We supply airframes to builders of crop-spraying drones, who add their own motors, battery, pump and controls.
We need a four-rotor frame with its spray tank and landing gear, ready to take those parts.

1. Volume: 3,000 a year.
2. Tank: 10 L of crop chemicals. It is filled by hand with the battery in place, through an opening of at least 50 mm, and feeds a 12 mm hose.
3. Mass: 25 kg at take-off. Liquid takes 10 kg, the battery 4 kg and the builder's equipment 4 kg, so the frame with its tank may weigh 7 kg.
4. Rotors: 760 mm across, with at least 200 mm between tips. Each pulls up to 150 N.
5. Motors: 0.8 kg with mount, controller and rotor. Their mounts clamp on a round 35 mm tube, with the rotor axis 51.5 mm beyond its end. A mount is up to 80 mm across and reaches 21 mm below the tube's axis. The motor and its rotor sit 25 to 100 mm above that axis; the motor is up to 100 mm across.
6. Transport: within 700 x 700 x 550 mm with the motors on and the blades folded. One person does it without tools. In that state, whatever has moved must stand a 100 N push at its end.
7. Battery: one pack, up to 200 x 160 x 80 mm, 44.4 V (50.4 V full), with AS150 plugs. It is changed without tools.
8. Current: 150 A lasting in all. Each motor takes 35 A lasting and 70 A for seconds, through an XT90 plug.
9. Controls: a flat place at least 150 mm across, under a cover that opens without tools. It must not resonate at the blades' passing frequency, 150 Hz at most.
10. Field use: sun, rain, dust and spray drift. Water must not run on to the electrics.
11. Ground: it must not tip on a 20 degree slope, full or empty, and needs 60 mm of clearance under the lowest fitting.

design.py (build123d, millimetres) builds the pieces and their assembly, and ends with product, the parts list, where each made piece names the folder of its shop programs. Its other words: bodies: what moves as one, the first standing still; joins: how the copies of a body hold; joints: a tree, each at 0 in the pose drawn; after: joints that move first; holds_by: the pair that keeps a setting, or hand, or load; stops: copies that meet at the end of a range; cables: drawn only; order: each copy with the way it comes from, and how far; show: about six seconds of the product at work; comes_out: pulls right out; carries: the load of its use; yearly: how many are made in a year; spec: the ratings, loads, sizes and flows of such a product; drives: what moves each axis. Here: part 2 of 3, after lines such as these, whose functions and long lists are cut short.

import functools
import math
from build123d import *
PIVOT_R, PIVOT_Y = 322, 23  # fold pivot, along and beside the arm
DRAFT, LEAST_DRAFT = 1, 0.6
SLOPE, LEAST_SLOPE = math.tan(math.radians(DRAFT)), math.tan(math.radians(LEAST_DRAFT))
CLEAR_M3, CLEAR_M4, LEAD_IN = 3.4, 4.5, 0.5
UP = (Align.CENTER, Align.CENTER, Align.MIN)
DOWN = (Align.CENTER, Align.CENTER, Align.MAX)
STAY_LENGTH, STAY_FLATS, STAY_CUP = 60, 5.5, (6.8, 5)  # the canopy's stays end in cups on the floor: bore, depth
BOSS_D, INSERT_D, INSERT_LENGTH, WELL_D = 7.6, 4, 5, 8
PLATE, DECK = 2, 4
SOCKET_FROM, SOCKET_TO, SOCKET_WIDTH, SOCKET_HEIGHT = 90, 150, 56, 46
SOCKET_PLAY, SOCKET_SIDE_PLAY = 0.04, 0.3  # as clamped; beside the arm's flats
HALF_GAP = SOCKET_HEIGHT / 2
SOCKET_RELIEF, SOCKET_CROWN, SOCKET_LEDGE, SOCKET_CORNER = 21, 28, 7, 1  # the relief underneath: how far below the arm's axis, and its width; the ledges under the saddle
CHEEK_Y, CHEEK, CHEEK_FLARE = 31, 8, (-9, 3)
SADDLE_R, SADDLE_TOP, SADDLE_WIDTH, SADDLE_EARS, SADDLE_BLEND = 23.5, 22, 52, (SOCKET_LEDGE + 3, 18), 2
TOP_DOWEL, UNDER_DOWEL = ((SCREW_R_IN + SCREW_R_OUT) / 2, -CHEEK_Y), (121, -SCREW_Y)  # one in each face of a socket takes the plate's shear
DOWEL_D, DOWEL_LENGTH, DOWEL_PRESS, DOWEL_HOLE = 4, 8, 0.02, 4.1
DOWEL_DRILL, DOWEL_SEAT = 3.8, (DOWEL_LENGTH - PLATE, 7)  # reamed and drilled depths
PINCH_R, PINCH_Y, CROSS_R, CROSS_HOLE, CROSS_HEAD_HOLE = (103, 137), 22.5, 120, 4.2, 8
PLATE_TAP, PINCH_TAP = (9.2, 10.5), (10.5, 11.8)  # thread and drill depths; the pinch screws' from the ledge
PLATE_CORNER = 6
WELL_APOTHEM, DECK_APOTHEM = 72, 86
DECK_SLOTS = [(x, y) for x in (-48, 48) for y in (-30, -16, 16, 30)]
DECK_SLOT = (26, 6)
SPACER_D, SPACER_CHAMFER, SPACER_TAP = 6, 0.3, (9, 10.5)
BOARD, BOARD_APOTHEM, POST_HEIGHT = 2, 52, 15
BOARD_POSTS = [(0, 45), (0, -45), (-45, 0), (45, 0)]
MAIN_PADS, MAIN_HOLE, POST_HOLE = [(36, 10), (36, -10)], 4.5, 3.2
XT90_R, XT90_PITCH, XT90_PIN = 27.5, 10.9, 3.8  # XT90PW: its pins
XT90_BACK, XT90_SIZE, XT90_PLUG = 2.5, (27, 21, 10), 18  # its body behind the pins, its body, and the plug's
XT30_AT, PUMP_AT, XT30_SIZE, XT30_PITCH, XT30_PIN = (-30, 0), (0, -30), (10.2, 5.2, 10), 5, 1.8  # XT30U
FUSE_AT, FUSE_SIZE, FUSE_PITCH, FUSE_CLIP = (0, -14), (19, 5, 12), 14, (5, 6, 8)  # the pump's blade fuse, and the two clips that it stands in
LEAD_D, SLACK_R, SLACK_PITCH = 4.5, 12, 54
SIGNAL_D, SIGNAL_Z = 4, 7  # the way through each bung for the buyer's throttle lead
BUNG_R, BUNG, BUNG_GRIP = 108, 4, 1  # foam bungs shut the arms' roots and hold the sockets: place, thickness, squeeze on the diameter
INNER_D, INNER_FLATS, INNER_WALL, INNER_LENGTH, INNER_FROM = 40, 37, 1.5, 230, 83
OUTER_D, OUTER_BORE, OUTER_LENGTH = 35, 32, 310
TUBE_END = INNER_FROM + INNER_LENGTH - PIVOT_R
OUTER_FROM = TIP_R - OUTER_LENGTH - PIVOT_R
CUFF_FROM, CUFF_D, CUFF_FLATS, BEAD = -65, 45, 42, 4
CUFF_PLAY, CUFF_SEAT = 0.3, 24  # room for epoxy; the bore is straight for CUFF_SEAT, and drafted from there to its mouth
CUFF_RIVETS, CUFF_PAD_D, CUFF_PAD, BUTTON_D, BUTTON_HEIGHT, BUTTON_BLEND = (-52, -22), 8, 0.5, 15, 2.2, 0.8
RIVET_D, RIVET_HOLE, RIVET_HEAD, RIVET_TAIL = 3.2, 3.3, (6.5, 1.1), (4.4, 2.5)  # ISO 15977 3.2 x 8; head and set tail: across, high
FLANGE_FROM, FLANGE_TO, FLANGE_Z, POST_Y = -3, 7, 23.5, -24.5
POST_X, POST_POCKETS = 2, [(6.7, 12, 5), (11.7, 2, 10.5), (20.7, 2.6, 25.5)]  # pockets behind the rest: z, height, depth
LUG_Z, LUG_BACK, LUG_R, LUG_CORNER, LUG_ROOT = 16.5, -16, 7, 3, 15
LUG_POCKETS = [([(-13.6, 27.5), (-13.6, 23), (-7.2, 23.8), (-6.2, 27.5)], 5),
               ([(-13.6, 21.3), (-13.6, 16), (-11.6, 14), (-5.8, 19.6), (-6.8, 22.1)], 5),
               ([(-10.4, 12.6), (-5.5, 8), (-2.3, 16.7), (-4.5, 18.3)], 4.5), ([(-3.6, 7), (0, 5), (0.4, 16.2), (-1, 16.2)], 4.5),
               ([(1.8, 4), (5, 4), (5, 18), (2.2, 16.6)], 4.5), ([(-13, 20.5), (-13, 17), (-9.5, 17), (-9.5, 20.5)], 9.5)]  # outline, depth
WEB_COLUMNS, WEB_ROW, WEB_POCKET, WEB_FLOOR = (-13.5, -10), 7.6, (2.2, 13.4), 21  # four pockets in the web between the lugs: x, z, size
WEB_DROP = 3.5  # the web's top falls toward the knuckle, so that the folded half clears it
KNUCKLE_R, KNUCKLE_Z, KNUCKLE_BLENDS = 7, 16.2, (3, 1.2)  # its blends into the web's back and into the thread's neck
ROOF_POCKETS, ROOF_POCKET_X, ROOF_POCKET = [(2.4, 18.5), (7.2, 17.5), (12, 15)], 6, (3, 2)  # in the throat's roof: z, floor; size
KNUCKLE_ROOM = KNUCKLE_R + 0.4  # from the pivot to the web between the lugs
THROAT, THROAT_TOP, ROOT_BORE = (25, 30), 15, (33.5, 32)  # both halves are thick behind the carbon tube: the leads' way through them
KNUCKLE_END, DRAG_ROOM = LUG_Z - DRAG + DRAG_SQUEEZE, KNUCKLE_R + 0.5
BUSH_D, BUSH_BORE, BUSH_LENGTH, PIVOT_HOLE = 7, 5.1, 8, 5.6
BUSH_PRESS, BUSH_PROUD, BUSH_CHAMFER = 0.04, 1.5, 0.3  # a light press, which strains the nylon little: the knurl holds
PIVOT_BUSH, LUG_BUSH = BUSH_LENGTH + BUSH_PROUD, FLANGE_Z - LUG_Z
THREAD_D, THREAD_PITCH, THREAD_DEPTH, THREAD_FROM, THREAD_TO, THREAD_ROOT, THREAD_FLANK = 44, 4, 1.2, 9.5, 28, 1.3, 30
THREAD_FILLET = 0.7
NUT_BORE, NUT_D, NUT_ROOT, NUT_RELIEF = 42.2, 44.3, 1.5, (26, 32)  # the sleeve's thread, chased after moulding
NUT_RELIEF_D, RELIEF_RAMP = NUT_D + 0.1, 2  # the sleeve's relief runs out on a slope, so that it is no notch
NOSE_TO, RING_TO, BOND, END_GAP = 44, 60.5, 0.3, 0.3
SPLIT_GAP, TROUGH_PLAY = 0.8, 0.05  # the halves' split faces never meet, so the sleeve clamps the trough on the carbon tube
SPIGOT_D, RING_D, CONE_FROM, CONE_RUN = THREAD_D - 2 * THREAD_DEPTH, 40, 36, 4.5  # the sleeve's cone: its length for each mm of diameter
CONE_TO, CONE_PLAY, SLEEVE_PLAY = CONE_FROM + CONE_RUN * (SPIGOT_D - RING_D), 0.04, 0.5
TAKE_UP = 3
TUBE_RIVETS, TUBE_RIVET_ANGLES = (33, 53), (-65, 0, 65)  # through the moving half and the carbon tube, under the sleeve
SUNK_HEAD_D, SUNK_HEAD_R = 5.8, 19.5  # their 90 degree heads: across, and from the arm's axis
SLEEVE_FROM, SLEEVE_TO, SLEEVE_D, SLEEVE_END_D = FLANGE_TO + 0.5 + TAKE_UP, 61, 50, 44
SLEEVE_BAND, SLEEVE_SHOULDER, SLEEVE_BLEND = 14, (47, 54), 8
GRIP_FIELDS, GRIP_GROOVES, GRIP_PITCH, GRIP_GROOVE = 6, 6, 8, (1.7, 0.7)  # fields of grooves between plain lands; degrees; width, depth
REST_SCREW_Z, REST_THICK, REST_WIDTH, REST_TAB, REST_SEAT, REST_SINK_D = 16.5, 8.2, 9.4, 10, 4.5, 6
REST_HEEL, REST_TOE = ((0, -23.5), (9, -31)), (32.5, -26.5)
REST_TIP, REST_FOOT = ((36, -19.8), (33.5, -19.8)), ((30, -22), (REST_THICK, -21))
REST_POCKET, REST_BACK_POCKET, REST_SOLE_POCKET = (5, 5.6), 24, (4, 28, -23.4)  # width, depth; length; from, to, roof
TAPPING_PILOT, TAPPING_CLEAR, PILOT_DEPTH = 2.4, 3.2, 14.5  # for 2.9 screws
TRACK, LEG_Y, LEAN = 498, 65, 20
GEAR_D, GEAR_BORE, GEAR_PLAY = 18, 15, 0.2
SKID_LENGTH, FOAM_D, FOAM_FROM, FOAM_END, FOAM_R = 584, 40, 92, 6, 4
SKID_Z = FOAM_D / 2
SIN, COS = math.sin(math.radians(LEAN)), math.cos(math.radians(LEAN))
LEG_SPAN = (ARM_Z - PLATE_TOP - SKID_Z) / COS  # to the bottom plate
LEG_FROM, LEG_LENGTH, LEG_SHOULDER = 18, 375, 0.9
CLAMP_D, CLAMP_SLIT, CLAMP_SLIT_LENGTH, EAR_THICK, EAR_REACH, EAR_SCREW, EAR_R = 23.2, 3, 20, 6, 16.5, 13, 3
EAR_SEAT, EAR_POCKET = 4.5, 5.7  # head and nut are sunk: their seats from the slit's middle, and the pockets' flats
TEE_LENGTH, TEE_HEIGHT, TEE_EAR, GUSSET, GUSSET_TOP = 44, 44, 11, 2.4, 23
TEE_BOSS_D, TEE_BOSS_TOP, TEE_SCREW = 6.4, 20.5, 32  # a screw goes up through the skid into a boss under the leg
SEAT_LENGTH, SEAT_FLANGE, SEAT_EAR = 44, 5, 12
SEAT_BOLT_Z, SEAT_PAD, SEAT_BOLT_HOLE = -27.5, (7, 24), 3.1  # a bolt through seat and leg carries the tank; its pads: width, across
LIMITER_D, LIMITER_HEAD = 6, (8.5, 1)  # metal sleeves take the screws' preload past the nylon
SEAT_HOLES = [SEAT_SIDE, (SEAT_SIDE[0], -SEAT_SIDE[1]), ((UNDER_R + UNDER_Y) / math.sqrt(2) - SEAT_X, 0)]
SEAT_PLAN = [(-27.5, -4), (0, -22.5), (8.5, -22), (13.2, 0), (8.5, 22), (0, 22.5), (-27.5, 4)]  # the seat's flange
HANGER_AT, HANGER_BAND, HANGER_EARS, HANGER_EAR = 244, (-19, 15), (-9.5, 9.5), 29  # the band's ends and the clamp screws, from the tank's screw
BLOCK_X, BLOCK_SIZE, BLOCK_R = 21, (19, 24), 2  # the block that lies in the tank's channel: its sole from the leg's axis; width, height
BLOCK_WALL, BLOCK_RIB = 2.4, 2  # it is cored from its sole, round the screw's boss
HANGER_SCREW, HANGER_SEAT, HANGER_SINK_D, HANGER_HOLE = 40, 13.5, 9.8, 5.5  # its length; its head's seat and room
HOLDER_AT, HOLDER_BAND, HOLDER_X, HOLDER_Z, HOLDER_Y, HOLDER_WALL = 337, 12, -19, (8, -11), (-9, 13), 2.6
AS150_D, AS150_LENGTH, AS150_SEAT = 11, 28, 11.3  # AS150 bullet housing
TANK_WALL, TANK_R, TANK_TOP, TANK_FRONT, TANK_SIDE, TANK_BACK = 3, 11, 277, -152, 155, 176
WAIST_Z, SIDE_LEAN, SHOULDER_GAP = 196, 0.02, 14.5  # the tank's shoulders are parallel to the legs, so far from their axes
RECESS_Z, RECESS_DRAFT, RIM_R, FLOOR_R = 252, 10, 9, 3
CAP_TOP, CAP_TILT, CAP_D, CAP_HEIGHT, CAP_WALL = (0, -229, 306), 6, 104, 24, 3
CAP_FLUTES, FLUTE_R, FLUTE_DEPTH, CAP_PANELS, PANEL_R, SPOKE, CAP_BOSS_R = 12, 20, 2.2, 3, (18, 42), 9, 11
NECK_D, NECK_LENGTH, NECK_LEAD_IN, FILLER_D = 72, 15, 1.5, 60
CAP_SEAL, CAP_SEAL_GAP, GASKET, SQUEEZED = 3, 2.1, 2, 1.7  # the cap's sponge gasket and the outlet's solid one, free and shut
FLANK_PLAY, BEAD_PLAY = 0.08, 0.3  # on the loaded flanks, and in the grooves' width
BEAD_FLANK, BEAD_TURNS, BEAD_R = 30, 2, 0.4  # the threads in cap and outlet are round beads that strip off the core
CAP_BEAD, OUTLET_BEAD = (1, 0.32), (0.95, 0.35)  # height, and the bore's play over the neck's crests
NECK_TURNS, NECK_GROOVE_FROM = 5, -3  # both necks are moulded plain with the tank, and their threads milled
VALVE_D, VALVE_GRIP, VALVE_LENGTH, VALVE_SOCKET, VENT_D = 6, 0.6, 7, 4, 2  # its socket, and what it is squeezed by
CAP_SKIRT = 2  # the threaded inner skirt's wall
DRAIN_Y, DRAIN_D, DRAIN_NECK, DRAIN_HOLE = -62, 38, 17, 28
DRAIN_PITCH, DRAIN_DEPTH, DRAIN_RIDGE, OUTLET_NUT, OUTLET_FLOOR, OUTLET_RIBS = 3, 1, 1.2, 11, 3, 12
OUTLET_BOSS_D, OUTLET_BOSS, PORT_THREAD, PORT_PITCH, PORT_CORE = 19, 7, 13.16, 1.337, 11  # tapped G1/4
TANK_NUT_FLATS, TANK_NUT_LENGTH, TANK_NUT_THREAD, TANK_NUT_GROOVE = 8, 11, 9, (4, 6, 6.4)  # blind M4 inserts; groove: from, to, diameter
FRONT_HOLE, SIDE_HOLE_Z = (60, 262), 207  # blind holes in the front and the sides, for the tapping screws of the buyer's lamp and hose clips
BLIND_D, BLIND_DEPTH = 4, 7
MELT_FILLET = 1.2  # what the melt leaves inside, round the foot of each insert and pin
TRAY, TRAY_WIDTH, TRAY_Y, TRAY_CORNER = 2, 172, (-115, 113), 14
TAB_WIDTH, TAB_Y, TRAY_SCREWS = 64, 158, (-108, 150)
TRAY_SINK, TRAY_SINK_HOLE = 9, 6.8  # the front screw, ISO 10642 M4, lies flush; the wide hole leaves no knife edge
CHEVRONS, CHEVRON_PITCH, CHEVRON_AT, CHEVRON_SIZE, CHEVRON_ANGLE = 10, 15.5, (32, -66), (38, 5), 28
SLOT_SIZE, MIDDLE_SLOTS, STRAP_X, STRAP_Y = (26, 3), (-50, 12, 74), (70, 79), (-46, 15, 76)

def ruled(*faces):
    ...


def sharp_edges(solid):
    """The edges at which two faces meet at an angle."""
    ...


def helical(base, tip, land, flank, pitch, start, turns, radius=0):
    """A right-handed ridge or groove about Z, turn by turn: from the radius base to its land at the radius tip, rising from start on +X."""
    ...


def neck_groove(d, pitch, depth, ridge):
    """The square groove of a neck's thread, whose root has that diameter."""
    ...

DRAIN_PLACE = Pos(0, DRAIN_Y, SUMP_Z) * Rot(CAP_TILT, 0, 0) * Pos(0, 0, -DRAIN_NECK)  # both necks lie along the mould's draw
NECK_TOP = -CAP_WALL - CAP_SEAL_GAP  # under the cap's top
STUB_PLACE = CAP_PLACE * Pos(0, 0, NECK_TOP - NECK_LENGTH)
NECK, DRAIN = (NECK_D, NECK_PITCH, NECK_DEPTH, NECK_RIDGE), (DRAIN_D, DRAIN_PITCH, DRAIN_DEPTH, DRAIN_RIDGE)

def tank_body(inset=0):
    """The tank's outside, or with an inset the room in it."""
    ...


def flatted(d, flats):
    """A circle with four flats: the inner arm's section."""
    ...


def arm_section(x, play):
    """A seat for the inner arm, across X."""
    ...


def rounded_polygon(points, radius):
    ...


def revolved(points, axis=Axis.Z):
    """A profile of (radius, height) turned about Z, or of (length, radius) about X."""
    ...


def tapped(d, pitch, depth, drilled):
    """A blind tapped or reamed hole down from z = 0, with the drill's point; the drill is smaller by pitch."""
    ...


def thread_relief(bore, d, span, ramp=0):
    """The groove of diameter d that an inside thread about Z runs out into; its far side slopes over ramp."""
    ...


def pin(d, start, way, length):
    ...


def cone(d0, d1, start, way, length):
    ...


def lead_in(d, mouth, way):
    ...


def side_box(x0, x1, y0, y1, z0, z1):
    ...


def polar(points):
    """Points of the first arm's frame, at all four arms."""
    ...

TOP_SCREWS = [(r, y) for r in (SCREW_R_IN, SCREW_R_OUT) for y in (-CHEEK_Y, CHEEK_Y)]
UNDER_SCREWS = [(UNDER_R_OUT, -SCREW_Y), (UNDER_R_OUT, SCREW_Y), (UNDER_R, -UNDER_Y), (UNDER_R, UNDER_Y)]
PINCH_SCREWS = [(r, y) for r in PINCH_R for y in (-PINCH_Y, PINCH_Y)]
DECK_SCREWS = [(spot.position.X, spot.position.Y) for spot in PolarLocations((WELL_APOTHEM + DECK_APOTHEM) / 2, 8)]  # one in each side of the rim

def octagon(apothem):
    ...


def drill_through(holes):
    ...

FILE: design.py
def make_deck():
    with BuildPart() as part:
        with BuildSketch():
            add(rounded_polygon(octagon(DECK_APOTHEM), PLATE_CORNER))
            with Locations(*DECK_SLOTS):
                SlotOverall(*DECK_SLOT, mode=Mode.SUBTRACT)
            add(drill_through({CLEAR_M3: DECK_SCREWS}), mode=Mode.SUBTRACT)
        extrude(amount=DECK)
    return part.part


def socket_seat(grown=0):
    """The arm's seat, open upward. The arm bears on its rounds and on the flat underneath."""
    width, depth = INNER_FLATS + SOCKET_SIDE_PLAY + 2 * grown, INNER_FLATS + SOCKET_PLAY + 2 * grown
    with BuildSketch() as seat:
        Circle((INNER_D + SOCKET_PLAY) / 2 + grown)
        Rectangle(width, depth, mode=Mode.INTERSECT)
        Rectangle(width, HALF_GAP, align=(Align.CENTER, Align.MIN))
    return seat.sketch


def socket_section():
    outer, inner = CHEEK_Y + CHEEK / 2, CHEEK_Y - CHEEK / 2
    half = [(SOCKET_WIDTH / 2, -HALF_GAP), (SOCKET_WIDTH / 2, CHEEK_FLARE[0]), (outer, CHEEK_FLARE[1]), (outer, HALF_GAP),
            (inner, HALF_GAP), (inner, SOCKET_LEDGE)]
    with BuildSketch() as section:
        add(rounded_polygon(half + [(-y, z) for y, z in half[::-1]], SOCKET_CORNER))
        with Locations((0, -SOCKET_RELIEF - 5)):
            RectangleRounded(SOCKET_CROWN, 10, 1.5, mode=Mode.SUBTRACT)
        add(socket_seat(), mode=Mode.SUBTRACT)
    return section.sketch


def make_arm_socket():
    with BuildPart() as part:
        extrude(Plane.YZ.offset(SOCKET_FROM) * socket_section(), amount=SOCKET_TO - SOCKET_FROM)
        add(ruled(*(Plane.YZ.offset(SOCKET_TO - LEAD_IN + grown) * socket_seat(grown).face() for grown in (0, LEAD_IN))), mode=Mode.SUBTRACT)
        with Locations(*[Pos(r, y, HALF_GAP) for r, y in TOP_SCREWS], *[Pos(r, y, -HALF_GAP) * Rot(180, 0, 0) for r, y in UNDER_SCREWS]):
            add(tapped(4, 0.7, *PLATE_TAP), mode=Mode.SUBTRACT)
        with Locations(*[(r, y, SOCKET_LEDGE) for r, y in PINCH_SCREWS]):
            add(tapped(4, 0.7, *PINCH_TAP), mode=Mode.SUBTRACT)
        with Locations(Pos(*TOP_DOWEL, HALF_GAP), Pos(*UNDER_DOWEL, -HALF_GAP) * Rot(180, 0, 0)):
            add(tapped(DOWEL_D - DOWEL_PRESS, DOWEL_D - DOWEL_PRESS - DOWEL_DRILL, *DOWEL_SEAT), mode=Mode.SUBTRACT)
    return part.part


def saddle_section():
    foot, ear = SADDLE_EARS
    with BuildSketch() as section:
        Circle(SADDLE_R)
        with Locations((0, foot)):
            Rectangle(SADDLE_WIDTH, SADDLE_TOP - foot, align=(Align.CENTER, Align.MIN), mode=Mode.INTERSECT)
            Rectangle(SADDLE_WIDTH, ear - foot, align=(Align.CENTER, Align.MIN))
        fillet([v for v in section.vertices() if v.Y > foot + 1 and abs(v.X) < SADDLE_R], SADDLE_BLEND)
        add(flatted(INNER_D + SOCKET_PLAY, INNER_FLATS + SOCKET_PLAY), mode=Mode.SUBTRACT)
        fillet([v for v in section.vertices() if v.Y < foot + 1 or abs(v.X) > SADDLE_R], SOCKET_CORNER / 2)
    return section.sketch


def make_arm_saddle():
    with BuildPart() as part:
        extrude(Plane.YZ.offset(SOCKET_FROM) * saddle_section(), amount=SOCKET_TO - SOCKET_FROM)
        with Locations(*PINCH_SCREWS):
            Hole(CLEAR_M4 / 2)
        with Locations((CROSS_R, 0)):
            Hole(4 / 2)  # tapped M4
    return part.part


def make_spacer():
    with BuildPart() as part:
        Cylinder(SPACER_D / 2, SOCKET_HEIGHT, align=UP)
        chamfer(part.edges().filter_by(GeomType.CIRCLE), SPACER_CHAMFER)
        with Locations(Pos(0, 0, SOCKET_HEIGHT), Rot(180, 0, 0)):
            add(tapped(3, 0.5, *SPACER_TAP), mode=Mode.SUBTRACT)
    return part.part


def make_power_board():
    with BuildPart() as part:
        with BuildSketch():
            Polygon(*octagon(BOARD_APOTHEM), align=None)
            pins = {XT90_PIN: polar([(XT90_R, side * XT90_PITCH / 2) for side in (1, -1)]),
                    XT30_PIN: [hole for side in (1, -1) for hole in ((XT30_AT[0], XT30_AT[1] + side * XT30_PITCH / 2),
                                                                     (PUMP_AT[0] + side * XT30_PITCH / 2, PUMP_AT[1]),
                                                                     (FUSE_AT[0] + side * FUSE_PITCH / 2, FUSE_AT[1]))]}
            add(drill_through({POST_HOLE: BOARD_POSTS, MAIN_HOLE: MAIN_PADS} | pins), mode=Mode.SUBTRACT)
        extrude(amount=BOARD)
    return part.part


# ================================================================ arms
CUFF_WAYS = [(0, 0, 1), (0, 1, 0), (0, -1, 0), (0, 0, -1)]
TUBE_WAYS = [Vector(0, 1, 0).rotate(Axis.X, angle) for angle in TUBE_RIVET_ANGLES]


def inner_section():
    with BuildSketch() as section:
        add(flatted(INNER_D, INNER_FLATS))
        add(flatted(INNER_D - 2 * INNER_WALL, INNER_FLATS - 2 * INNER_WALL), mode=Mode.SUBTRACT)
    return section.sketch


def make_inner_tube():
    with BuildPart() as part:
        extrude(Plane.YZ * inner_section(), amount=INNER_LENGTH)
        add([pin(RIVET_HOLE, (PIVOT_R + x - INNER_FROM, 0, 0), way, INNER_D) for x in CUFF_RIVETS for way in CUFF_WAYS], mode=Mode.SUBTRACT)
        add(pin(CROSS_HOLE, (CROSS_R - INNER_FROM, 0, 0), (0, 0, 1), INNER_D), mode=Mode.SUBTRACT)
    return part.part


ALONG_ARM = Rot(0, 90, 0) * Rot(0, 0, 180)  # turns Z along the arm, and X up


@functools.cache
def threaded_spigot():
    """The threaded and coned body that the two hinge halves make up between them."""
    r = THREAD_D / 2
    with BuildPart() as part:
        add(revolved([(FLANGE_TO, 0), (FLANGE_TO, r), (THREAD_TO - THREAD_DEPTH, r), (THREAD_TO, SPIGOT_D / 2),
                      (CONE_FROM, SPIGOT_D / 2), (CONE_TO, RING_D / 2),
                      (RING_TO - 0.4, RING_D / 2 - 0.15), (RING_TO, RING_D / 2 - 0.55), (RING_TO, 0)], Axis.X))
        for turn in helical(r, r - THREAD_DEPTH + 0.1, THREAD_ROOT, THREAD_FLANK, THREAD_PITCH, THREAD_FROM, 5, THREAD_FILLET):
            add(ALONG_ARM * turn, mode=Mode.SUBTRACT)
    return part.part


def trough_bore():
    """The carbon tube's bed in the fixed half. Its edges flare, and lead the tube in as the arm swings open."""
    r, root, start = (OUTER_D + TROUGH_PLAY) / 2, ROOT_BORE[1] / 2, OUTER_FROM - END_GAP
    with BuildPart() as part:
        add(revolved([(FLANGE_TO, 0), (FLANGE_TO, root), (start + root - r, root), (start, r), (NOSE_TO, r), (NOSE_TO, 0)], Axis.X))
        with BuildSketch(Plane.YZ.offset(start)):
            Polygon((0, r + LEAD_IN), (-3, r - LEAD_IN), (-3, LEAD_IN - r), (0, -r - LEAD_IN), align=None)
        extrude(amount=NOSE_TO - start, dir=(1, 0, 0))
    return part.part


def cuff_bore():
    seat = arm_section(TUBE_END - CUFF_SEAT, CUFF_PLAY)
    play = CUFF_PLAY + 2 * LEAST_SLOPE * (TUBE_END - CUFF_SEAT - CUFF_FROM)
    with BuildPart() as part:
        extrude(seat, amount=CUFF_SEAT)
        add(ruled(seat, arm_section(CUFF_FROM + LEAD_IN, play), arm_section(CUFF_FROM, play + 2 * LEAD_IN)))
        add(cone(*ROOT_BORE, (TUBE_END, 0, 0), (1, 0, 0), FLANGE_TO - TUBE_END))
    return part.part


def make_fixed_hinge():
    lug_y, cuff_top = PIVOT_Y + LUG_R, CUFF_FLATS / 2
    with BuildPart() as part:
        # cuff over the inner tube, with its bead, rivet pads and two buttons
        extrude(Plane.YZ.offset(CUFF_FROM) * flatted(CUFF_D, CUFF_FLATS), amount=FLANGE_FROM + 1 - CUFF_FROM)
        extrude(Plane.YZ.offset(CUFF_FROM) * flatted(CUFF_D + 1, CUFF_FLATS + 1), amount=BEAD)
        add([pin(CUFF_PAD_D, (x, 0, 0), way, cuff_top + CUFF_PAD) for x in CUFF_RIVETS for way in CUFF_WAYS])
        with Locations((sum(CUFF_RIVETS) / 2, 0, 0)):
            Cylinder(BUTTON_D / 2, 2 * (cuff_top + BUTTON_HEIGHT))
        fillet([part.edges().sort_by(Axis.Z)[end] for end in (0, -1)], BUTTON_BLEND)
        # flange with its post and the block that becomes the lugs
        with BuildSketch(Plane.XY.offset(-FLANGE_Z)) as plan:
            Polygon((FLANGE_TO + LEAST_SLOPE * POST_Y, POST_Y), (FLANGE_TO, 0), (FLANGE_TO - LEAST_SLOPE * lug_y, lug_y),
                    (LUG_BACK + LEAST_SLOPE * (lug_y - LUG_ROOT), lug_y), (LUG_BACK, LUG_ROOT),
                    (FLANGE_FROM, 2), (FLANGE_FROM - LEAST_SLOPE * POST_Y, POST_Y), align=None)
            for end, radius in ((-1, LUG_R), (0, LUG_CORNER)):
                fillet(plan.vertices().group_by(Axis.Y)[-1].sort_by(Axis.X)[end], radius)
        extrude(amount=2 * FLANGE_Z)
        add([threaded_spigot() & side_box(0, NOSE_TO, -30, 0, -30, 30),
             pin(THREAD_D, (FLANGE_TO - 1, 0, 0), (1, 0, 0), 1) & side_box(0, NOSE_TO, -30, 0, -30, 30)])
        add(trough_bore(), mode=Mode.SUBTRACT)
        # the gap between the lugs, to size at the pivot; toward the split it closes on the moving half's web and keys it
        with BuildSketch(Plane.XZ):
            closer = LEAST_SLOPE * PIVOT_Y
            with Locations((closer - KNUCKLE_ROOM, 0)):
                Rectangle(20, 2 * (LUG_Z - closer), align=(Align.MIN, Align.CENTER))
        extrude(amount=lug_y + 1, dir=(0, 1, 0), taper=-LEAST_DRAFT, mode=Mode.SUBTRACT)
        with BuildSketch():
            Polygon((LUG_BACK, lug_y), (-KNUCKLE_R, lug_y - WEB_DROP), (-KNUCKLE_R, lug_y), align=None)
        extrude(amount=LUG_Z, both=True, mode=Mode.SUBTRACT)
        # pockets in lugs, web and post
        for side in (1, -1):
            for pocket, depth in LUG_POCKETS:
                extrude(Plane.XY.offset(side * FLANGE_Z) * rounded_polygon(pocket, 0.5),
                        amount=depth, dir=(0, 0, -side), mode=Mode.SUBTRACT)
        with BuildSketch(Plane.XZ.offset(-lug_y)):
            with Locations(*[(x, z) for x in WEB_COLUMNS for z in (-WEB_ROW, WEB_ROW)]):
                Rectangle(*WEB_POCKET)
        extrude(amount=lug_y - WEB_FLOOR, taper=DRAFT, mode=Mode.SUBTRACT)
        for z, height, depth in POST_POCKETS:
            with BuildSketch(Plane.XZ.offset(-POST_Y)):
                with Locations((POST_X, z), (POST_X, -z)):
                    Rectangle(5, height)
            extrude(amount=depth, dir=(0, 1, 0), taper=LEAST_DRAFT, mode=Mode.SUBTRACT)
        # bores
        add(cuff_bore(), mode=Mode.SUBTRACT)
        add([pin(CLEAR_M3, (x, 0, 0), way, 30) for x in CUFF_RIVETS for way in CUFF_WAYS], mode=Mode.SUBTRACT)
        add([cone(TAPPING_PILOT + 0.1, TAPPING_PILOT - 0.1, (POST_X, POST_Y, z), (0, 1, 0), PILOT_DEPTH)
             for z in (-REST_SCREW_Z, REST_SCREW_Z)], mode=Mode.SUBTRACT)
        add(pin(BUSH_D, (0, PIVOT_Y, -FLANGE_Z), (0, 0, 1), 2 * FLANGE_Z), mode=Mode.SUBTRACT)
    return part.part


def throat():
    """The leads' way through the moving half, and the pockets in its roof. It flares toward the fixed half, where the leads bend round it."""
    def section(x, width, top):
        r = width / 2
        arch = Edge.make_three_point_arc((x, top - r, r), (x, top, 0), (x, top - r, -r))
        corners = [arch @ 1, Vector(x, -r, -r - 0.2), Vector(x, -r, r + 0.2), arch @ 0]
        return Face(Wire([arch, *(Edge.make_line(a, b) for a, b in zip(corners, corners[1:]))]))

    narrow, wide = THROAT
    with BuildPart() as part:
        add(ruled(*(section(x, width, THROAT_TOP + rise) for x, width, rise in
                    ((-4, narrow, 0.9), (1, narrow, 0.5), (FLANGE_TO, narrow, 0), (FLANGE_TO + 3, wide, 0.6), (OUTER_FROM, wide, 0.6)))))
        for z, floor in ROOF_POCKETS:
            with BuildSketch(Plane.XZ.offset(-floor)):
                with Locations((ROOF_POCKET_X, z), (ROOF_POCKET_X, -z)):
                    Rectangle(*ROOF_POCKET)
            extrude(amount=floor, taper=-LEAST_DRAFT)
    return part.part


def knuckle_neck():
    """Where the thread's neck runs into the knuckle's web, in a blend."""
    r, blend = THREAD_D / 2, KNUCKLE_BLENDS[1]
    with BuildPart() as part:
        with BuildSketch():
            with Locations((KNUCKLE_R - 1, 0)):
                Rectangle(1 + blend, r + blend, align=Align.MIN)
            with Locations((KNUCKLE_R + blend, r + blend)):
                Circle(blend, mode=Mode.SUBTRACT)
        revolve(axis=Axis.X)
        add(side_box(0, OUTER_FROM, SPLIT_GAP, 30, -KNUCKLE_Z, KNUCKLE_Z), mode=Mode.INTERSECT)
    return part.part


def make_moving_hinge(drilled=True):
    tangent = Vector(0, PIVOT_Y) + Vector(KNUCKLE_R, 0).rotate(Axis.Z, LEAST_DRAFT)
    with BuildPart() as part:
        # half shell and ring round the carbon tube
        add(threaded_spigot())
        add([side_box(0, NOSE_TO + END_GAP, -30, SPLIT_GAP, -30, 30), side_box(0, FLANGE_TO + END_GAP, -30, 30, -30, 30),
             pin(OUTER_D + BOND, (OUTER_FROM, 0, 0), (1, 0, 0), RING_TO), lead_in(OUTER_D + BOND, (RING_TO, 0, 0), (-1, 0, 0))], mode=Mode.SUBTRACT)
        # knuckle, on a web that reaches down to the split
        with BuildSketch() as plan:
            with Locations((0, PIVOT_Y)):
                Circle(KNUCKLE_R)
            Polygon(tangent, (0, PIVOT_Y), (-1, PIVOT_Y - 5), (2, SPLIT_GAP), (tangent.X + LEAST_SLOPE * (tangent.Y - SPLIT_GAP), SPLIT_GAP), align=None)
            fillet(plan.vertices().sort_by_distance((0, PIVOT_Y - KNUCKLE_R))[0], KNUCKLE_BLENDS[0])
        extrude(amount=KNUCKLE_Z, both=True)
        add(knuckle_neck())
        add([throat(), pin(PIVOT_HOLE, (0, PIVOT_Y, -20), (0, 0, 1), 40)], mode=Mode.SUBTRACT)
        for side in (1, -1):
            add([side_box(-10, FLANGE_TO + END_GAP, PIVOT_Y - DRAG_ROOM, 40, *sorted((side * KNUCKLE_END, side * LUG_Z))),
                 pin(BUSH_D, (0, PIVOT_Y, side * KNUCKLE_END), (0, 0, -side), BUSH_LENGTH)], mode=Mode.SUBTRACT)
        if drilled:  # the rivets' holes, sunk so deep that the sleeve passes over their heads
            point = SUNK_HEAD_R - SUNK_HEAD_D / 2
            hole = revolved([(0, 0), (RIVET_HOLE / 2, 0), (RIVET_HOLE / 2, point + RIVET_HOLE / 2), (THREAD_D / 2 - point, THREAD_D / 2), (0, THREAD_D / 2)])
            add([Plane((x, 0, 0), z_dir=way) * hole for x in TUBE_RIVETS for way in TUBE_WAYS], mode=Mode.SUBTRACT)
    return part.part


def ring(outside, bore, thickness):
    with BuildPart() as part:
        Cylinder(outside / 2, thickness, align=UP)
        Hole(bore / 2)
    return part.part


BUNG_HOLES = {LEAD_D: [(side * XT90_PITCH / 2, 0) for side in (1, -1)], SIGNAL_D: [(0, SIGNAL_Z)]}

BUNG_SIZE = (INNER_D - 2 * INNER_WALL + BUNG_GRIP, INNER_FLATS - 2 * INNER_WALL + BUNG_GRIP)
PAD_D, PAD_CORNER = OUTER_BORE + BUNG_GRIP, 0.5


def make_root_bung():
    """Shuts the arm's root round its leads, against spray that comes in at the open hinge."""
    with BuildPart() as part:
        with BuildSketch():
            add(flatted(*BUNG_SIZE))
            add(drill_through(BUNG_HOLES), mode=Mode.SUBTRACT)
        extrude(amount=BUNG)
    return part.part


def xt_outline(width, height):
    """The XT plugs' keyed outline, anticlockwise: the two corners of the minus side are bevelled."""
    x, y, bevel = width / 2, height / 2, height / 4
    return [(bevel - x, -y), (x, -y), (x, y), (bevel - x, y), (-x, y - bevel), (-x, bevel - y)]


def make_socket_pad():
    """Holds the motor's socket still in the carbon tube, and slides out with it."""
    with BuildPart() as part:
        with BuildSketch():
            Circle(PAD_D / 2)
            add(rounded_polygon(xt_outline(*XT90_SIZE[1:]), PAD_CORNER), mode=Mode.SUBTRACT)
        extrude(amount=BUNG)
    return part.part


def brass_bush(length):
    with BuildPart() as part:
        Cylinder((BUSH_D + BUSH_PRESS) / 2, length, align=UP)
        chamfer(part.edges().filter_by(GeomType.CIRCLE), BUSH_CHAMFER)
        Hole(BUSH_BORE / 2)
    return part.part


def make_pivot_bush():
    return brass_bush(PIVOT_BUSH)


def make_lug_bush():
    return brass_bush(LUG_BUSH)


def sleeve_bore():
    """A plain mouth as long as the take-up, the thread's bore, the cone that closes on both hinge halves, and a nose that clears the ring."""
    wide, narrow = ((x - CONE_RUN * (SLEEVE_PLAY - CONE_PLAY), (d + SLEEVE_PLAY) / 2) for x, d in ((CONE_FROM, SPIGOT_D), (CONE_TO, RING_D)))
    mouth, first = NUT_D / 2 + 0.1, SLEEVE_FROM + TAKE_UP
    return revolved([(SLEEVE_FROM, 0), (SLEEVE_FROM, mouth + 0.8), (SLEEVE_FROM + 0.7, mouth + 0.1), (first, mouth), (first + 1, NUT_BORE / 2),
                     (wide[0] - 2, NUT_BORE / 2), wide, narrow, (SLEEVE_TO, narrow[1] - 0.18), (SLEEVE_TO, 0)], Axis.X)


NUT_FROM = THREAD_FROM + THREAD_PITCH / 2 + FLANK_PLAY  # its groove lies between the spigot's, with the loaded flanks together


def make_lock_sleeve(chased=True):
    r, end, (width, depth) = SLEEVE_D / 2, SLEEVE_END_D / 2, GRIP_GROOVE
    with BuildPart() as part:
        with BuildSketch() as profile:
            Polygon((SLEEVE_FROM, 0), (SLEEVE_TO, 0), (SLEEVE_TO, end), (SLEEVE_SHOULDER[1], end + 0.15), (SLEEVE_SHOULDER[0], r - 0.6),
                    (SLEEVE_FROM, r), align=None)
            fillet(profile.vertices().filter_by_position(Axis.X, *SLEEVE_SHOULDER), SLEEVE_BLEND)
            fillet(profile.vertices().sort_by_distance((SLEEVE_TO, end))[0], 0.6)
        revolve(axis=Axis.X)
        groove = ruled(*(Plane.YZ.offset(x) * Pos(r - depth + 1, 0) * Face.make_rect(*size)
                         for x, size in ((SLEEVE_BAND, (2, width - 0.4)), (SLEEVE_SHOULDER[1], (3, width + 0.4)))))
        add([Rot(360 / GRIP_FIELDS * field + GRIP_PITCH * (k - (GRIP_GROOVES - 1) / 2), 0, 0) * groove
             for field in range(GRIP_FIELDS) for k in range(GRIP_GROOVES)], mode=Mode.SUBTRACT)
        add(sleeve_bore(), mode=Mode.SUBTRACT)
        if chased:
            add(ALONG_ARM * thread_relief(NUT_BORE, NUT_RELIEF_D, NUT_RELIEF, RELIEF_RAMP), mode=Mode.SUBTRACT)
            for turn in helical(NUT_BORE / 2, NUT_D / 2, NUT_ROOT, THREAD_FLANK, THREAD_PITCH, NUT_FROM, 4):
                add(ALONG_ARM * turn, mode=Mode.SUBTRACT)
    return part.part


def rest_back_pocket():
    width, depth = REST_POCKET
    return ruled(*(Plane.YZ.offset(x) * Pos(0, -REST_WIDTH / 2) * Face.make_rect(REST_BACK_POCKET - less, width - less) for x, less in ((0, 0), (depth, 0.2))))


def rest_sole_pocket():
    start, end, top = REST_SOLE_POCKET
    with BuildPart() as part:
        with BuildSketch(Plane.XZ.offset(-top)):
            with Locations(((start + end) / 2, -REST_WIDTH / 2)):
                RectangleRounded(end - start, REST_POCKET[0] - 0.4, 1)
        extrude(amount=10, taper=-DRAFT)
    return part.part


def rest_sinks():
    return [cone(REST_SINK_D, REST_SINK_D + 0.2, (REST_SEAT, y, -REST_WIDTH / 2), (1, 0, 0), REST_TAB - REST_SEAT)
            for y in (-REST_SCREW_Z, REST_SCREW_Z)]


def make_motor_rest():
    """z = 0 is the face that looks to the body; x runs away from the post, y is up. A folded motor is lifted over the tip, which keeps it."""
    with BuildPart() as part:
        with BuildSketch() as side:
            Polygon((0, FLANGE_Z), *REST_HEEL, REST_TOE, *REST_TIP, *REST_FOOT, (REST_THICK, FLANGE_Z - 3.6),
                    (REST_TAB, FLANGE_Z - 2), (REST_TAB, FLANGE_Z), align=None)
            fillet(side.vertices(), 1)
        extrude(amount=-REST_WIDTH, taper=LEAST_DRAFT)
        add([pin(TAPPING_CLEAR, (-1, y, -REST_WIDTH / 2), (1, 0, 0), REST_THICK + 1)
             for y in (-REST_SCREW_Z, REST_SCREW_Z)], mode=Mode.SUBTRACT)
        add([rest_back_pocket(), rest_sole_pocket(), *rest_sinks()], mode=Mode.SUBTRACT)
    return part.part


# ================================================================ landing gear
EAR_HALF = CLAMP_SLIT / 2 + EAR_THICK


def leg_bed(z0, z1, mouth):
    """The leg's seat from z0 to z1. It is wider beyond the height mouth, where the leg is led in."""
    r, (inner, outer) = (GEAR_D + GEAR_PLAY) / 2, (z0, z1) if mouth > 0 else (z1, z0)
    return revolved([(0, inner), (r, inner), (r, mouth - math.copysign(LEAD_IN, mouth)), (r + LEAD_IN + 0.1, mouth + math.copysign(0.1, mouth)),
                     (r + LEAD_IN + 0.1, outer), (0, outer)])


def leg_bore(z0, z1, mouth, way=1, slit=None):
    """The leg's seat and the clamp's slit."""
    s0, s1 = slit or (z0, z1)
    return leg_bed(z0, z1, mouth) + side_box(min(0, way * 22), max(0, way * 22), -CLAMP_SLIT / 2, CLAMP_SLIT / 2, s0, s1)


def ear_hole(z, way=1):
    """The hole through a clamp's ears, with a pocket at each end that sinks the head or keeps the nut from turning."""
    with BuildPart() as part:
        add(pin(CLEAR_M3, (way * EAR_SCREW, -EAR_HALF, z), (0, 1, 0), 2 * EAR_HALF))
        for side in (1, -1):
            with BuildSketch(Plane.XZ.offset(side * EAR_SEAT)):
                with Locations((way * EAR_SCREW, z)):
                    RegularPolygon(EAR_POCKET / 2, 6, major_radius=False)
                with Locations((way * EAR_REACH, z)):
                    Rectangle(2 * (EAR_REACH - EAR_SCREW), EAR_POCKET)
            extrude(amount=side * EAR_THICK)
    return part.part


SEAT_PLANE = Plane.XY.rotated((0, LEAN, 0))  # the bottom plate's underside, in a leg's frame
SEAT_STOP = LEG_FROM + LEG_LENGTH - LEG_SPAN


def seat_relief():
    """The seat's hollow above the shoulder that the leg's top butts against."""
    d = GEAR_D - 2 * LEG_SHOULDER
    return cone(d, d + 60 * SLOPE, (0, 0, SEAT_STOP), (0, 0, 1), 30)


def seat_bore():
    return leg_bore(-2 * SEAT_LENGTH, SEAT_STOP, -SEAT_LENGTH, -1, (-2 * SEAT_LENGTH, CLAMP_SLIT_LENGTH - SEAT_LENGTH))


def tee_relief():
    """All that the tee's upper core fills: the leg's seat, and the hollow under it round the boss of the skid's screw."""
    d, floor = GEAR_D - 2 * LEG_SHOULDER, CLAMP_D / 2 - 0.5
    with BuildPart() as part:
        add(leg_bore(LEG_FROM, 2 * TEE_HEIGHT, TEE_HEIGHT, 1, (TEE_HEIGHT - CLAMP_SLIT_LENGTH, 2 * TEE_HEIGHT)))
        add(cone(d, d - 1, (0, 0, LEG_FROM), (0, 0, -1), LEG_FROM - floor))
        add(cone(TEE_BOSS_D + 0.4, TEE_BOSS_D, (0, 0, floor), (0, 0, 1), TEE_BOSS_TOP - floor), mode=Mode.SUBTRACT)
        add(cone(TAPPING_PILOT - 0.1, TAPPING_PILOT + 0.1, (0, 0, GEAR_D / 2 - 1), (0, 0, 1), TEE_BOSS_TOP - GEAR_D / 2 + 1))
    return part.part


def make_leg_seat(drilled=True):
    with BuildPart() as part:
        extrude(Plane.XY.offset(12) * rounded_polygon([(x * COS, y) for x, y in SEAT_PLAN], 4), amount=-30, taper=0.6)
        split(bisect_by=SEAT_PLANE.offset(-SEAT_FLANGE))
        with Locations((0, 0, -SEAT_LENGTH)):
            Cone(CLAMP_D / 2 - 0.2, CLAMP_D / 2 + 0.35, SEAT_LENGTH + 6, align=UP)
        with BuildSketch(Plane.XZ):
            with Locations((-EAR_REACH / 2, SEAT_EAR / 2 - SEAT_LENGTH)):
                RectangleRounded(EAR_REACH, SEAT_EAR, EAR_R)
        extrude(amount=EAR_HALF, both=True, taper=DRAFT)
        with BuildSketch(Plane.XY.offset(SEAT_BOLT_Z - SEAT_PAD[0] / 2)):
            Rectangle(*SEAT_PAD)
        extrude(amount=SEAT_LENGTH, taper=-LEAST_DRAFT)
        split(bisect_by=SEAT_PLANE, keep=Keep.BOTTOM)
        add(seat_bore(), mode=Mode.SUBTRACT)
        add(seat_relief(), mode=Mode.SUBTRACT)
        add(ear_hole(SEAT_EAR / 2 - SEAT_LENGTH, -1), mode=Mode.SUBTRACT)
        if drilled:
            with Locations(*[SEAT_PLANE.location * Pos(spot) for spot in SEAT_HOLES]):
                Cylinder(LIMITER_D / 2, 2 * SEAT_FLANGE + 1, mode=Mode.SUBTRACT)
            add(pin(SEAT_BOLT_HOLE, (0, -SEAT_PAD[1], SEAT_BOLT_Z), (0, 1, 0), 2 * SEAT_PAD[1]), mode=Mode.SUBTRACT)
    return part.part


TEE_PAD = CLAMP_D / 2 + 0.2  # the flat under the screw's head


def make_tee():
    """z along the leg, x along the skid; the ears look to +x."""
    with BuildPart() as part:
        Cylinder(CLAMP_D / 2, TEE_LENGTH, rotation=(0, 90, 0))
        Cylinder(CLAMP_D / 2 - 0.1, TEE_HEIGHT, align=UP)
        Cylinder(TEE_BOSS_D / 2, TEE_PAD, align=DOWN)
        with BuildSketch(Plane.XZ):
            with Locations((EAR_REACH / 2, TEE_HEIGHT - TEE_EAR / 2)):
                RectangleRounded(EAR_REACH, TEE_EAR, EAR_R)
        extrude(amount=EAR_HALF, both=True, taper=DRAFT)
        with BuildSketch(Plane.XZ):
            Polygon((-TEE_LENGTH / 2 + 2, 10), (TEE_LENGTH / 2 - 2, 10), (10, GUSSET_TOP), (-10, GUSSET_TOP), align=None)
        extrude(amount=GUSSET / 2, both=True)
        Cylinder((GEAR_D + GEAR_PLAY) / 2, TEE_LENGTH, rotation=(0, 90, 0), mode=Mode.SUBTRACT)
        add([lead_in(GEAR_D + GEAR_PLAY, (side * TEE_LENGTH / 2, 0, 0), (-side, 0, 0)) for side in (1, -1)], mode=Mode.SUBTRACT)
        add(tee_relief(), mode=Mode.SUBTRACT)
        add([ear_hole(TEE_HEIGHT - TEE_EAR / 2), pin(TAPPING_CLEAR, (0, 0, 0), (0, 0, -1), 20)], mode=Mode.SUBTRACT)
    return part.part


SKID_TUBE = SKID_LENGTH - 2 * FOAM_END


def make_skid_tube():
    with BuildPart() as part:
        with BuildSketch(Plane.XZ):
            Circle(GEAR_D / 2)
            Circle(GEAR_BORE / 2, mode=Mode.SUBTRACT)
        extrude(amount=SKID_TUBE / 2, both=True)
        add([pin(TAPPING_CLEAR, (0, y, GEAR_D), (0, 0, -1), 2 * GEAR_D) for y in (-LEG_Y, LEG_Y)], mode=Mode.SUBTRACT)
    return part.part


FOAM_LENGTH, FOAM_BORE = SKID_LENGTH / 2 - FOAM_FROM, GEAR_D - 1


def make_skid_sleeve():
    with BuildPart() as part:
        Cylinder(FOAM_D / 2, FOAM_LENGTH, align=UP)
        fillet(part.edges().filter_by(GeomType.CIRCLE), FOAM_R)
        Cylinder(FOAM_BORE / 2, FOAM_LENGTH - FOAM_END, align=UP, mode=Mode.SUBTRACT)
        add(cone(GEAR_D + 1, FOAM_BORE, (0, 0, 0), (0, 0, 1), 1.5), mode=Mode.SUBTRACT)
    return part.part


def block_hollows():
    """The pockets in a hanger's block, and the screw's way through it."""
    with BuildPart() as part:
        with BuildSketch(Plane.YZ.offset(-BLOCK_X)):
            RectangleRounded(*(size - 2 * BLOCK_WALL for size in BLOCK_SIZE), 1)
            Circle(HANGER_HOLE / 2 + BLOCK_RIB, mode=Mode.SUBTRACT)
            Rectangle(BLOCK_RIB, BLOCK_SIZE[1], mode=Mode.SUBTRACT)
        extrude(amount=BLOCK_X - 8, taper=LEAST_DRAFT)
        Cylinder(CLAMP_D / 2, BLOCK_SIZE[1], mode=Mode.SUBTRACT)
        add(cone(HANGER_HOLE, HANGER_HOLE - 0.5, (-BLOCK_X, 0, 0), (1, 0, 0), BLOCK_X))
    return part.solids()


def hanger_sink():
    """The screw's way between a hanger's ears, and the room for its head."""
    r, sink = CLEAR_M4 / 2, HANGER_SINK_D / 2
    return revolved([(0, 0), (0, r), (HANGER_SEAT, r), (HANGER_SEAT, sink), (EAR_REACH + 1, sink + 0.1), (EAR_REACH + 1, 0)], Axis.X)


def make_tank_hanger():
    """z along the leg, from the tank's screw; the ears look away from the tank."""
    (bottom, top), (width, height) = HANGER_BAND, BLOCK_SIZE
    with BuildPart() as part:
        with Locations((0, 0, bottom)):
            Cylinder(CLAMP_D / 2, top - bottom, align=UP)
        chamfer(part.edges().sort_by(Axis.Z)[0], 1)
        with BuildSketch(Plane.XZ):
            with Locations((EAR_REACH / 2, 0)):
                RectangleRounded(EAR_REACH, HANGER_EAR, EAR_R)
        extrude(amount=EAR_HALF, both=True, taper=DRAFT)
        with BuildPart():
            with BuildSketch(Plane.YZ.offset(-BLOCK_X)):
                RectangleRounded(width, height, BLOCK_R)
            extrude(amount=BLOCK_X)
            with BuildSketch(Plane.XZ):
                Rectangle(3 * BLOCK_X, height - 0.02)
            extrude(amount=width, both=True, taper=DRAFT, mode=Mode.INTERSECT)
        add(leg_bore(bottom - 1, top + 1, top), mode=Mode.SUBTRACT)
        add([*(ear_hole(z) for z in HANGER_EARS), hanger_sink(), *block_hollows()], mode=Mode.SUBTRACT)
    return part.part


def make_plug_holder():
    barrel = AS150_D + 2 * HOLDER_WALL
    with BuildPart() as part:
        Cylinder(CLAMP_D / 2, HOLDER_BAND)
        with BuildSketch(Plane.XZ):
            with Locations((EAR_REACH / 2, 0)):
                RectangleRounded(EAR_REACH, HOLDER_BAND - 1, EAR_R)
        extrude(amount=EAR_HALF, both=True, taper=DRAFT)
        # two barrels for the plugs, on a web
        add([cone(barrel, barrel - 2 * SLOPE * abs(y), (HOLDER_X, 0, z), (0, y, 0), abs(y)) for z in HOLDER_Z for y in HOLDER_Y])
        with BuildSketch(Plane.XZ):
            Polygon(*[(HOLDER_X - 4, z) for z in HOLDER_Z], (-10, -HOLDER_BAND / 2), (-10, HOLDER_BAND / 2), align=None)
        extrude(amount=2, both=True)
        add(leg_bore(-20, 20, HOLDER_BAND / 2), mode=Mode.SUBTRACT)
        add([pin(AS150_SEAT, (HOLDER_X, -20, z), (0, 1, 0), 40) for z in HOLDER_Z], mode=Mode.SUBTRACT)
        add(ear_hole(0), mode=Mode.SUBTRACT)
    return part.part


# ================================================================ tank
LEGS = [Pos(side * TRACK / 2, y, SKID_Z) * Rot(0, 0, 90 - 90 * side) * Rot(0, -LEAN, 0) for side in (1, -1) for y in (-LEG_Y, LEG_Y)]
HANGER_NUTS = [leg * Pos(-BLOCK_X, 0, HANGER_AT) * Rot(0, 90, 0) for leg in LEGS]
TRAY_NUTS = [Pos(0, y, RECESS_Z) for y in TRAY_SCREWS]
TANK_NUTS = HANGER_NUTS + TRAY_NUTS
BLIND_HOLES = [
    *[Pos(side * FRONT_HOLE[0], TANK_FRONT, FRONT_HOLE[1]) * Rot(90, 0, 0) for side in (1, -1)],
    *[Rot(0, 0, turn) * Pos(TANK_SIDE - SIDE_LEAN * (SIDE_HOLE_Z - WAIST_Z), y, SIDE_HOLE_Z) * Rot(0, 90 - math.degrees(SIDE_LEAN), 0)
      for turn in (0, 180) for y in (-LEG_Y, LEG_Y)],
]


def insert_body(proud=0):
    """A tank insert's outside: the hexagon takes the screw's torque, the groove its pull."""
    start, end, d = TANK_NUT_GROOVE
    with BuildPart() as part:
        with BuildSketch(Plane.XY.offset(proud)):
            RegularPolygon(TANK_NUT_FLATS / 2, 6, major_radius=False)
        extrude(amount=-TANK_NUT_LENGTH - proud)
        add(revolved([(d / 2, -start), (TANK_NUT_FLATS, -start), (TANK_NUT_FLATS, -end), (d / 2, -end)]), mode=Mode.SUBTRACT)
    return part.part


@functools.cache
def tank_skin():
    """All that the mould encloses: the body, less the inserts and pins that stand in it."""
    with BuildPart() as part:
        add(tank_body())
        with Locations(*TANK_NUTS):
            add(insert_body(proud=1), mode=Mode.SUBTRACT)
        with Locations(*BLIND_HOLES):
            Cylinder(BLIND_D / 2, 2 * BLIND_DEPTH, mode=Mode.SUBTRACT)
    return part.part


@functools.cache
def tank_room():
    """The wall runs unbroken over each insert and pin."""
    flat, depth = TANK_NUT_FLATS / 2 + TANK_WALL, TANK_NUT_LENGTH + TANK_WALL
    with BuildPart() as boss:
        Cylinder(flat + 0.8, depth, align=DOWN)
        fillet(boss.edges().sort_by(Axis.Z)[0], TANK_WALL + 1)
        with BuildSketch():
            RegularPolygon(flat, 6, major_radius=False)
        extrude(amount=-depth, mode=Mode.INTERSECT)
        with BuildSketch(Plane.XY.offset(1 - TANK_WALL)):
            RegularPolygon(flat + MELT_FILLET + 1, 6, major_radius=False)
        extrude(amount=-MELT_FILLET - 1.3, taper=45)
    with BuildPart() as pimple:
        Cylinder(BLIND_D / 2 + TANK_WALL, BLIND_DEPTH + TANK_WALL, align=DOWN)
        fillet(pimple.edges().sort_by(Axis.Z)[0], TANK_WALL)
    with BuildPart() as part:
        add(tank_body(TANK_WALL))
        add([place * pimple.part for place in BLIND_HOLES], mode=Mode.SUBTRACT)
        fillet([edge for edge in sharp_edges(part.part) if any((edge @ 0.5 - place.position).length < 9 for place in BLIND_HOLES)], 1.5 * MELT_FILLET)
        add([place * boss.part for place in TANK_NUTS], mode=Mode.SUBTRACT)
    return part.part


FILLER_MOUTH = STUB_PLACE * Pos(0, 0, NECK_LENGTH)


def make_tank():
    with BuildPart() as part:
        add(tank_skin())
        add([place * turn for place, thread in ((STUB_PLACE, NECK), (DRAIN_PLACE, DRAIN)) for turn in neck_groove(*thread)], mode=Mode.SUBTRACT)
        openings = [place * pin(d, (0, 0, -TANK_WALL - 1), (0, 0, 1), 2 * TANK_WALL + 2) for place, d in ((FILLER_MOUTH, FILLER_D), (DRAIN_PLACE, DRAIN_HOLE))]
        add([tank_room(), *openings], mode=Mode.SUBTRACT)
    return part.part


def nut_bore(neck, bead):
    d, _, depth, _ = neck
    return d + 2 * (depth + bead[1])


def nut_bead(neck, bead, neck_z, side):
    """The moulded thread that runs in a neck's groove from its second turn on, and bears on the groove's upper (side 1) or lower (-1) wall."""
    (_, pitch, _, ridge), (height, play) = neck, bead
    r = nut_bore(neck, bead) / 2
    land = pitch - ridge - BEAD_PLAY - 2 * (height - play) * math.tan(math.radians(BEAD_FLANK))
    start = neck_z + NECK_GROOVE_FROM + pitch + side * (BEAD_PLAY / 2 - FLANK_PLAY)
    return helical(r, r - height, land, BEAD_FLANK, pitch, start, BEAD_TURNS, BEAD_R)


CAP_BORE, OUTLET_BORE = nut_bore(NECK, CAP_BEAD), nut_bore(DRAIN, OUTLET_BEAD)


def make_cap():
    """z = 0 is the top."""
    r = CAP_D / 2
    with BuildPart() as part:
        for z, radius in ((-CAP_HEIGHT, r), (0, r - 1.2)):
            with BuildSketch(Plane.XY.offset(z)) as rim:
                Circle(radius)
                with PolarLocations(radius + FLUTE_R - FLUTE_DEPTH, CAP_FLUTES, 180 / CAP_FLUTES):
                    Circle(FLUTE_R, mode=Mode.SUBTRACT)
        loft(ruled=True)
        add(revolved([(r - 5, 0), (r + 2, -4), (r + 2, 1), (r - 5, 1)]), mode=Mode.SUBTRACT)
        # three sunk panels round the vent's boss
        with BuildSketch() as panels:
            Circle(PANEL_R[1])
            Circle(PANEL_R[0], mode=Mode.SUBTRACT)
            with PolarLocations(r / 2, CAP_PANELS, start_angle=30):
                Rectangle(r, SPOKE, mode=Mode.SUBTRACT)
            fillet(panels.vertices(), 2)
        extrude(amount=-1, taper=30, mode=Mode.SUBTRACT)
        add(revolved([(0, 0), (CAP_BOSS_R, 0), (CAP_BOSS_R - 1, 1.2), (CAP_BOSS_R - 3, 1.2), (CAP_BOSS_R - 4, 0.2), (0, 0.2)]))
        # outer skirt, threaded inner skirt and the valve's socket
        bore = CAP_BORE / 2
        add(revolved([(bore + CAP_SKIRT, -CAP_HEIGHT), (r - 4.8, -CAP_HEIGHT), (r - 5.9, -CAP_WALL),
                      (bore + CAP_SKIRT + 0.3, -CAP_WALL)]), mode=Mode.SUBTRACT)
        add(revolved([(0, -CAP_HEIGHT), (bore + LEAD_IN, -CAP_HEIGHT), (bore, 2 - CAP_HEIGHT), (bore - SLOPE * (CAP_HEIGHT - 2 - CAP_WALL), -CAP_WALL),
                      (VALVE_D / 2 + 1.7, -CAP_WALL), (VALVE_D / 2 + 1.5, -CAP_WALL - VALVE_SOCKET),
                      (VALVE_D / 2 + 0.05, -CAP_WALL - VALVE_SOCKET), (VALVE_D / 2, -CAP_WALL), (0, -CAP_WALL)]), mode=Mode.SUBTRACT)
        for turn in nut_bead(NECK, CAP_BEAD, NECK_TOP - NECK_LENGTH, 1):
            add(turn)
        Hole(VENT_D / 2)
    return part.part


CAP_GASKET, DRAIN_GASKET = (NECK_D + 2, FILLER_D + 2), (DRAIN_D + 1.6, DRAIN_HOLE + 2)  # each is kept behind its thread


def make_cap_gasket():
    return ring(*CAP_GASKET, CAP_SEAL)


def make_drain_gasket():
    return ring(*DRAIN_GASKET, GASKET)


OUTLET_END = -SQUEEZED - OUTLET_BOSS


def outlet_bore():
    r, core = OUTLET_BORE / 2, PORT_CORE / 2
    return revolved([(0, OUTLET_NUT), (r + LEAD_IN, OUTLET_NUT), (r, OUTLET_NUT - 1), (r - SLOPE * (OUTLET_NUT - 1 + SQUEEZED), -SQUEEZED),
                     (core, -SQUEEZED), (core - 0.1, OUTLET_END), (0, OUTLET_END)])


def make_outlet(tapped_port=True):
    """z = 0 is the end of the tank's drain neck; the banjo screws into the boss underneath."""
    r, boss, floor = OUTLET_BORE / 2 + 2.4, OUTLET_BOSS_D / 2, -SQUEEZED - OUTLET_FLOOR
    with BuildPart() as part:
        add(revolved([(0, OUTLET_NUT), (r, OUTLET_NUT), (r - 0.3, floor + 1), (r - 1.3, floor), (boss + 1, floor), (boss, floor - 1),
                      (boss - 0.1, OUTLET_END), (0, OUTLET_END)]))
        with BuildSketch(Plane.XY.offset(OUTLET_NUT)):  # ribs for the fingers
            with PolarLocations(r, OUTLET_RIBS):
                RectangleRounded(3, 4, 0.8)
        extrude(amount=-OUTLET_NUT, taper=DRAFT)
        add(outlet_bore(), mode=Mode.SUBTRACT)
        for turn in nut_bead(DRAIN, OUTLET_BEAD, DRAIN_PITCH, -1):
            add(turn)
        if tapped_port:
            add(pin(PORT_THREAD, (0, 0, OUTLET_END), (0, 0, 1), OUTLET_BOSS), mode=Mode.SUBTRACT)
    return part.part


TRAY_HALF = [(TRAY_WIDTH / 2, TRAY_Y[0]), (TRAY_WIDTH / 2, TRAY_Y[1]), (TAB_WIDTH / 2, TRAY_Y[1]), (TAB_WIDTH / 2, TAB_Y)]
TRAY_OUTLINE = TRAY_HALF + [(-x, y) for x, y in TRAY_HALF[::-1]]
TRAY_SLOTS = [
    *[((side * CHEVRON_AT[0], CHEVRON_AT[1] + k * CHEVRON_PITCH), CHEVRON_SIZE, side * CHEVRON_ANGLE)
      for side in (1, -1) for k in range(CHEVRONS)],
    *[((0, y), SLOT_SIZE, 90) for y in MIDDLE_SLOTS],
    *[((side * x, y), SLOT_SIZE, 90) for side in (1, -1) for x in STRAP_X for y in STRAP_Y],
]


def make_battery_plate():
    with BuildPart() as part:
        with BuildSketch():
            add(rounded_polygon(TRAY_OUTLINE, TRAY_CORNER))
            for spot, size, angle in TRAY_SLOTS:
                with Locations(spot):
                    SlotOverall(*size, rotation=angle, mode=Mode.SUBTRACT)
            add(drill_through({TRAY_SINK_HOLE: [(0, TRAY_SCREWS[0])], CLEAR_M4: [(0, TRAY_SCREWS[1])]}), mode=Mode.SUBTRACT)
        extrude(amount=TRAY)
        add(cone(TRAY_SINK, TRAY_SINK - 2 * TRAY, (0, TRAY_SCREWS[0], TRAY), (0, 0, -1), TRAY), mode=Mode.SUBTRACT)
    return part.part


# ================================================================ bought pieces
HEADS = {"ISO4762": {3: (5.5, 3, 2.5), 4: (7, 4, 3)}, "ISO7380": {4: (7.6, 2.2, 2.5)}}  # across, high, key
LOCK_NUTS = {3: (5.5, 2.4, 4), 4: (7, 3.2, 5), 5: (8, 4.7, 6.2)}  # ISO 10511: flats, hexagon, overall


def make_screw(standard, d, length):
    across, high, key = HEADS[standard][d]
    with BuildPart() as part:
        Cylinder(across / 2, high, align=UP)
        fillet(part.edges().sort_by(Axis.Z)[-1], 0.1 * d if standard == "ISO4762" else 0.85 * high)
        Cylinder(d / 2, length, align=DOWN)
        chamfer(part.edges().sort_by(Axis.Z)[0], 0.12 * d)
        with BuildSketch(Plane.XY.offset(high)):
            RegularPolygon(key / 2, 6, major_radius=False)
        extrude(amount=-0.55 * high, mode=Mode.SUBTRACT)
    return part.part


def make_tapping_screw(length):
    with BuildPart() as part:
        add(revolved([(0, -length), (0.3, -length), (1.45, 2.3 - length), (1.45, 0), (2.75, 0), (2.75, 1.4), (1.8, 2.4), (0, 2.4)]))
        with BuildSketch(Plane.XY.offset(2.4)):
            Rectangle(3, 0.7)
            Rectangle(0.7, 3)
        extrude(amount=-1.3, mode=Mode.SUBTRACT)
    return part.part


def make_pivot_screw():
    """ISO 7045 M5 x 55: a pan head with a cross recess."""
    with BuildPart() as part:
        Cylinder(4.75, 3.7, align=UP)
        fillet(part.edges().sort_by(Axis.Z)[-1], 2)
        Cylinder(2.5, 55, align=DOWN)
        chamfer(part.edges().sort_by(Axis.Z)[0], 0.6)
        for plane in (Plane.XZ, Plane.YZ):
            with BuildSketch(plane):
                Polygon((-2.45, 3.7), (-0.9, 1), (0.9, 1), (2.45, 3.7), align=None)
            extrude(amount=0.5, both=True, mode=Mode.SUBTRACT)
    return part.part


def make_lock_nut(d):
    flats, hexagon, high = LOCK_NUTS[d]
    with BuildPart() as part:
        with BuildSketch():
            RegularPolygon(flats / 2, 6, major_radius=False)
        extrude(amount=hexagon)
        Cylinder(0.47 * flats, high, align=UP)
        Hole(d / 2)
    return part.part


def make_countersunk_screw(length):
    """ISO 10642 M4."""
    with BuildPart() as part:
        add(revolved([(0, 0), (4.48, 0), (2, -2.48), (2, 0.4 - length), (1.6, -length), (0, -length)]))
        with BuildSketch():
            RegularPolygon(1.25, 6, major_radius=False)
        extrude(amount=-1.5, mode=Mode.SUBTRACT)
    return part.part


def make_flanged_screw(length):
    """ISO 7380-2 M4."""
    with BuildPart() as part:
        add(make_screw("ISO7380", 4, length))
        Cylinder(4.6, 0.8, align=UP)
    return part.part


THUMB_SCREWS = {3: (12, 5, 7.5), 4: (16, 6, 9.5)}  # DIN 464: head, collar's height, overall


def make_thumb_screw(d):
    head, collar, high = THUMB_SCREWS[d]
    return revolved([(0, -8), (d / 2, -8), (d / 2, 0), (d, 0), (d, collar), (head / 2, collar), (head / 2, high), (0, high)])


def make_canopy_stay():
    with BuildPart() as part:
        with BuildSketch():
            RegularPolygon(STAY_FLATS / 2, 6, major_radius=False)
        extrude(amount=STAY_LENGTH)
        Cylinder(1.5, STAY_LENGTH + INSERT_LENGTH, align=UP)
        Cylinder(1.5, 8, align=UP, mode=Mode.SUBTRACT)
    return part.part


def make_limiter():
    r, (head, high) = LIMITER_D / 2, LIMITER_HEAD
    return revolved([(CLEAR_M4 / 2, high), (head / 2, high), (head / 2, 0), (r, 0), (r, 0.4 - SEAT_FLANGE), (r - 0.3, -SEAT_FLANGE),
                     (CLEAR_M4 / 2, -SEAT_FLANGE)])
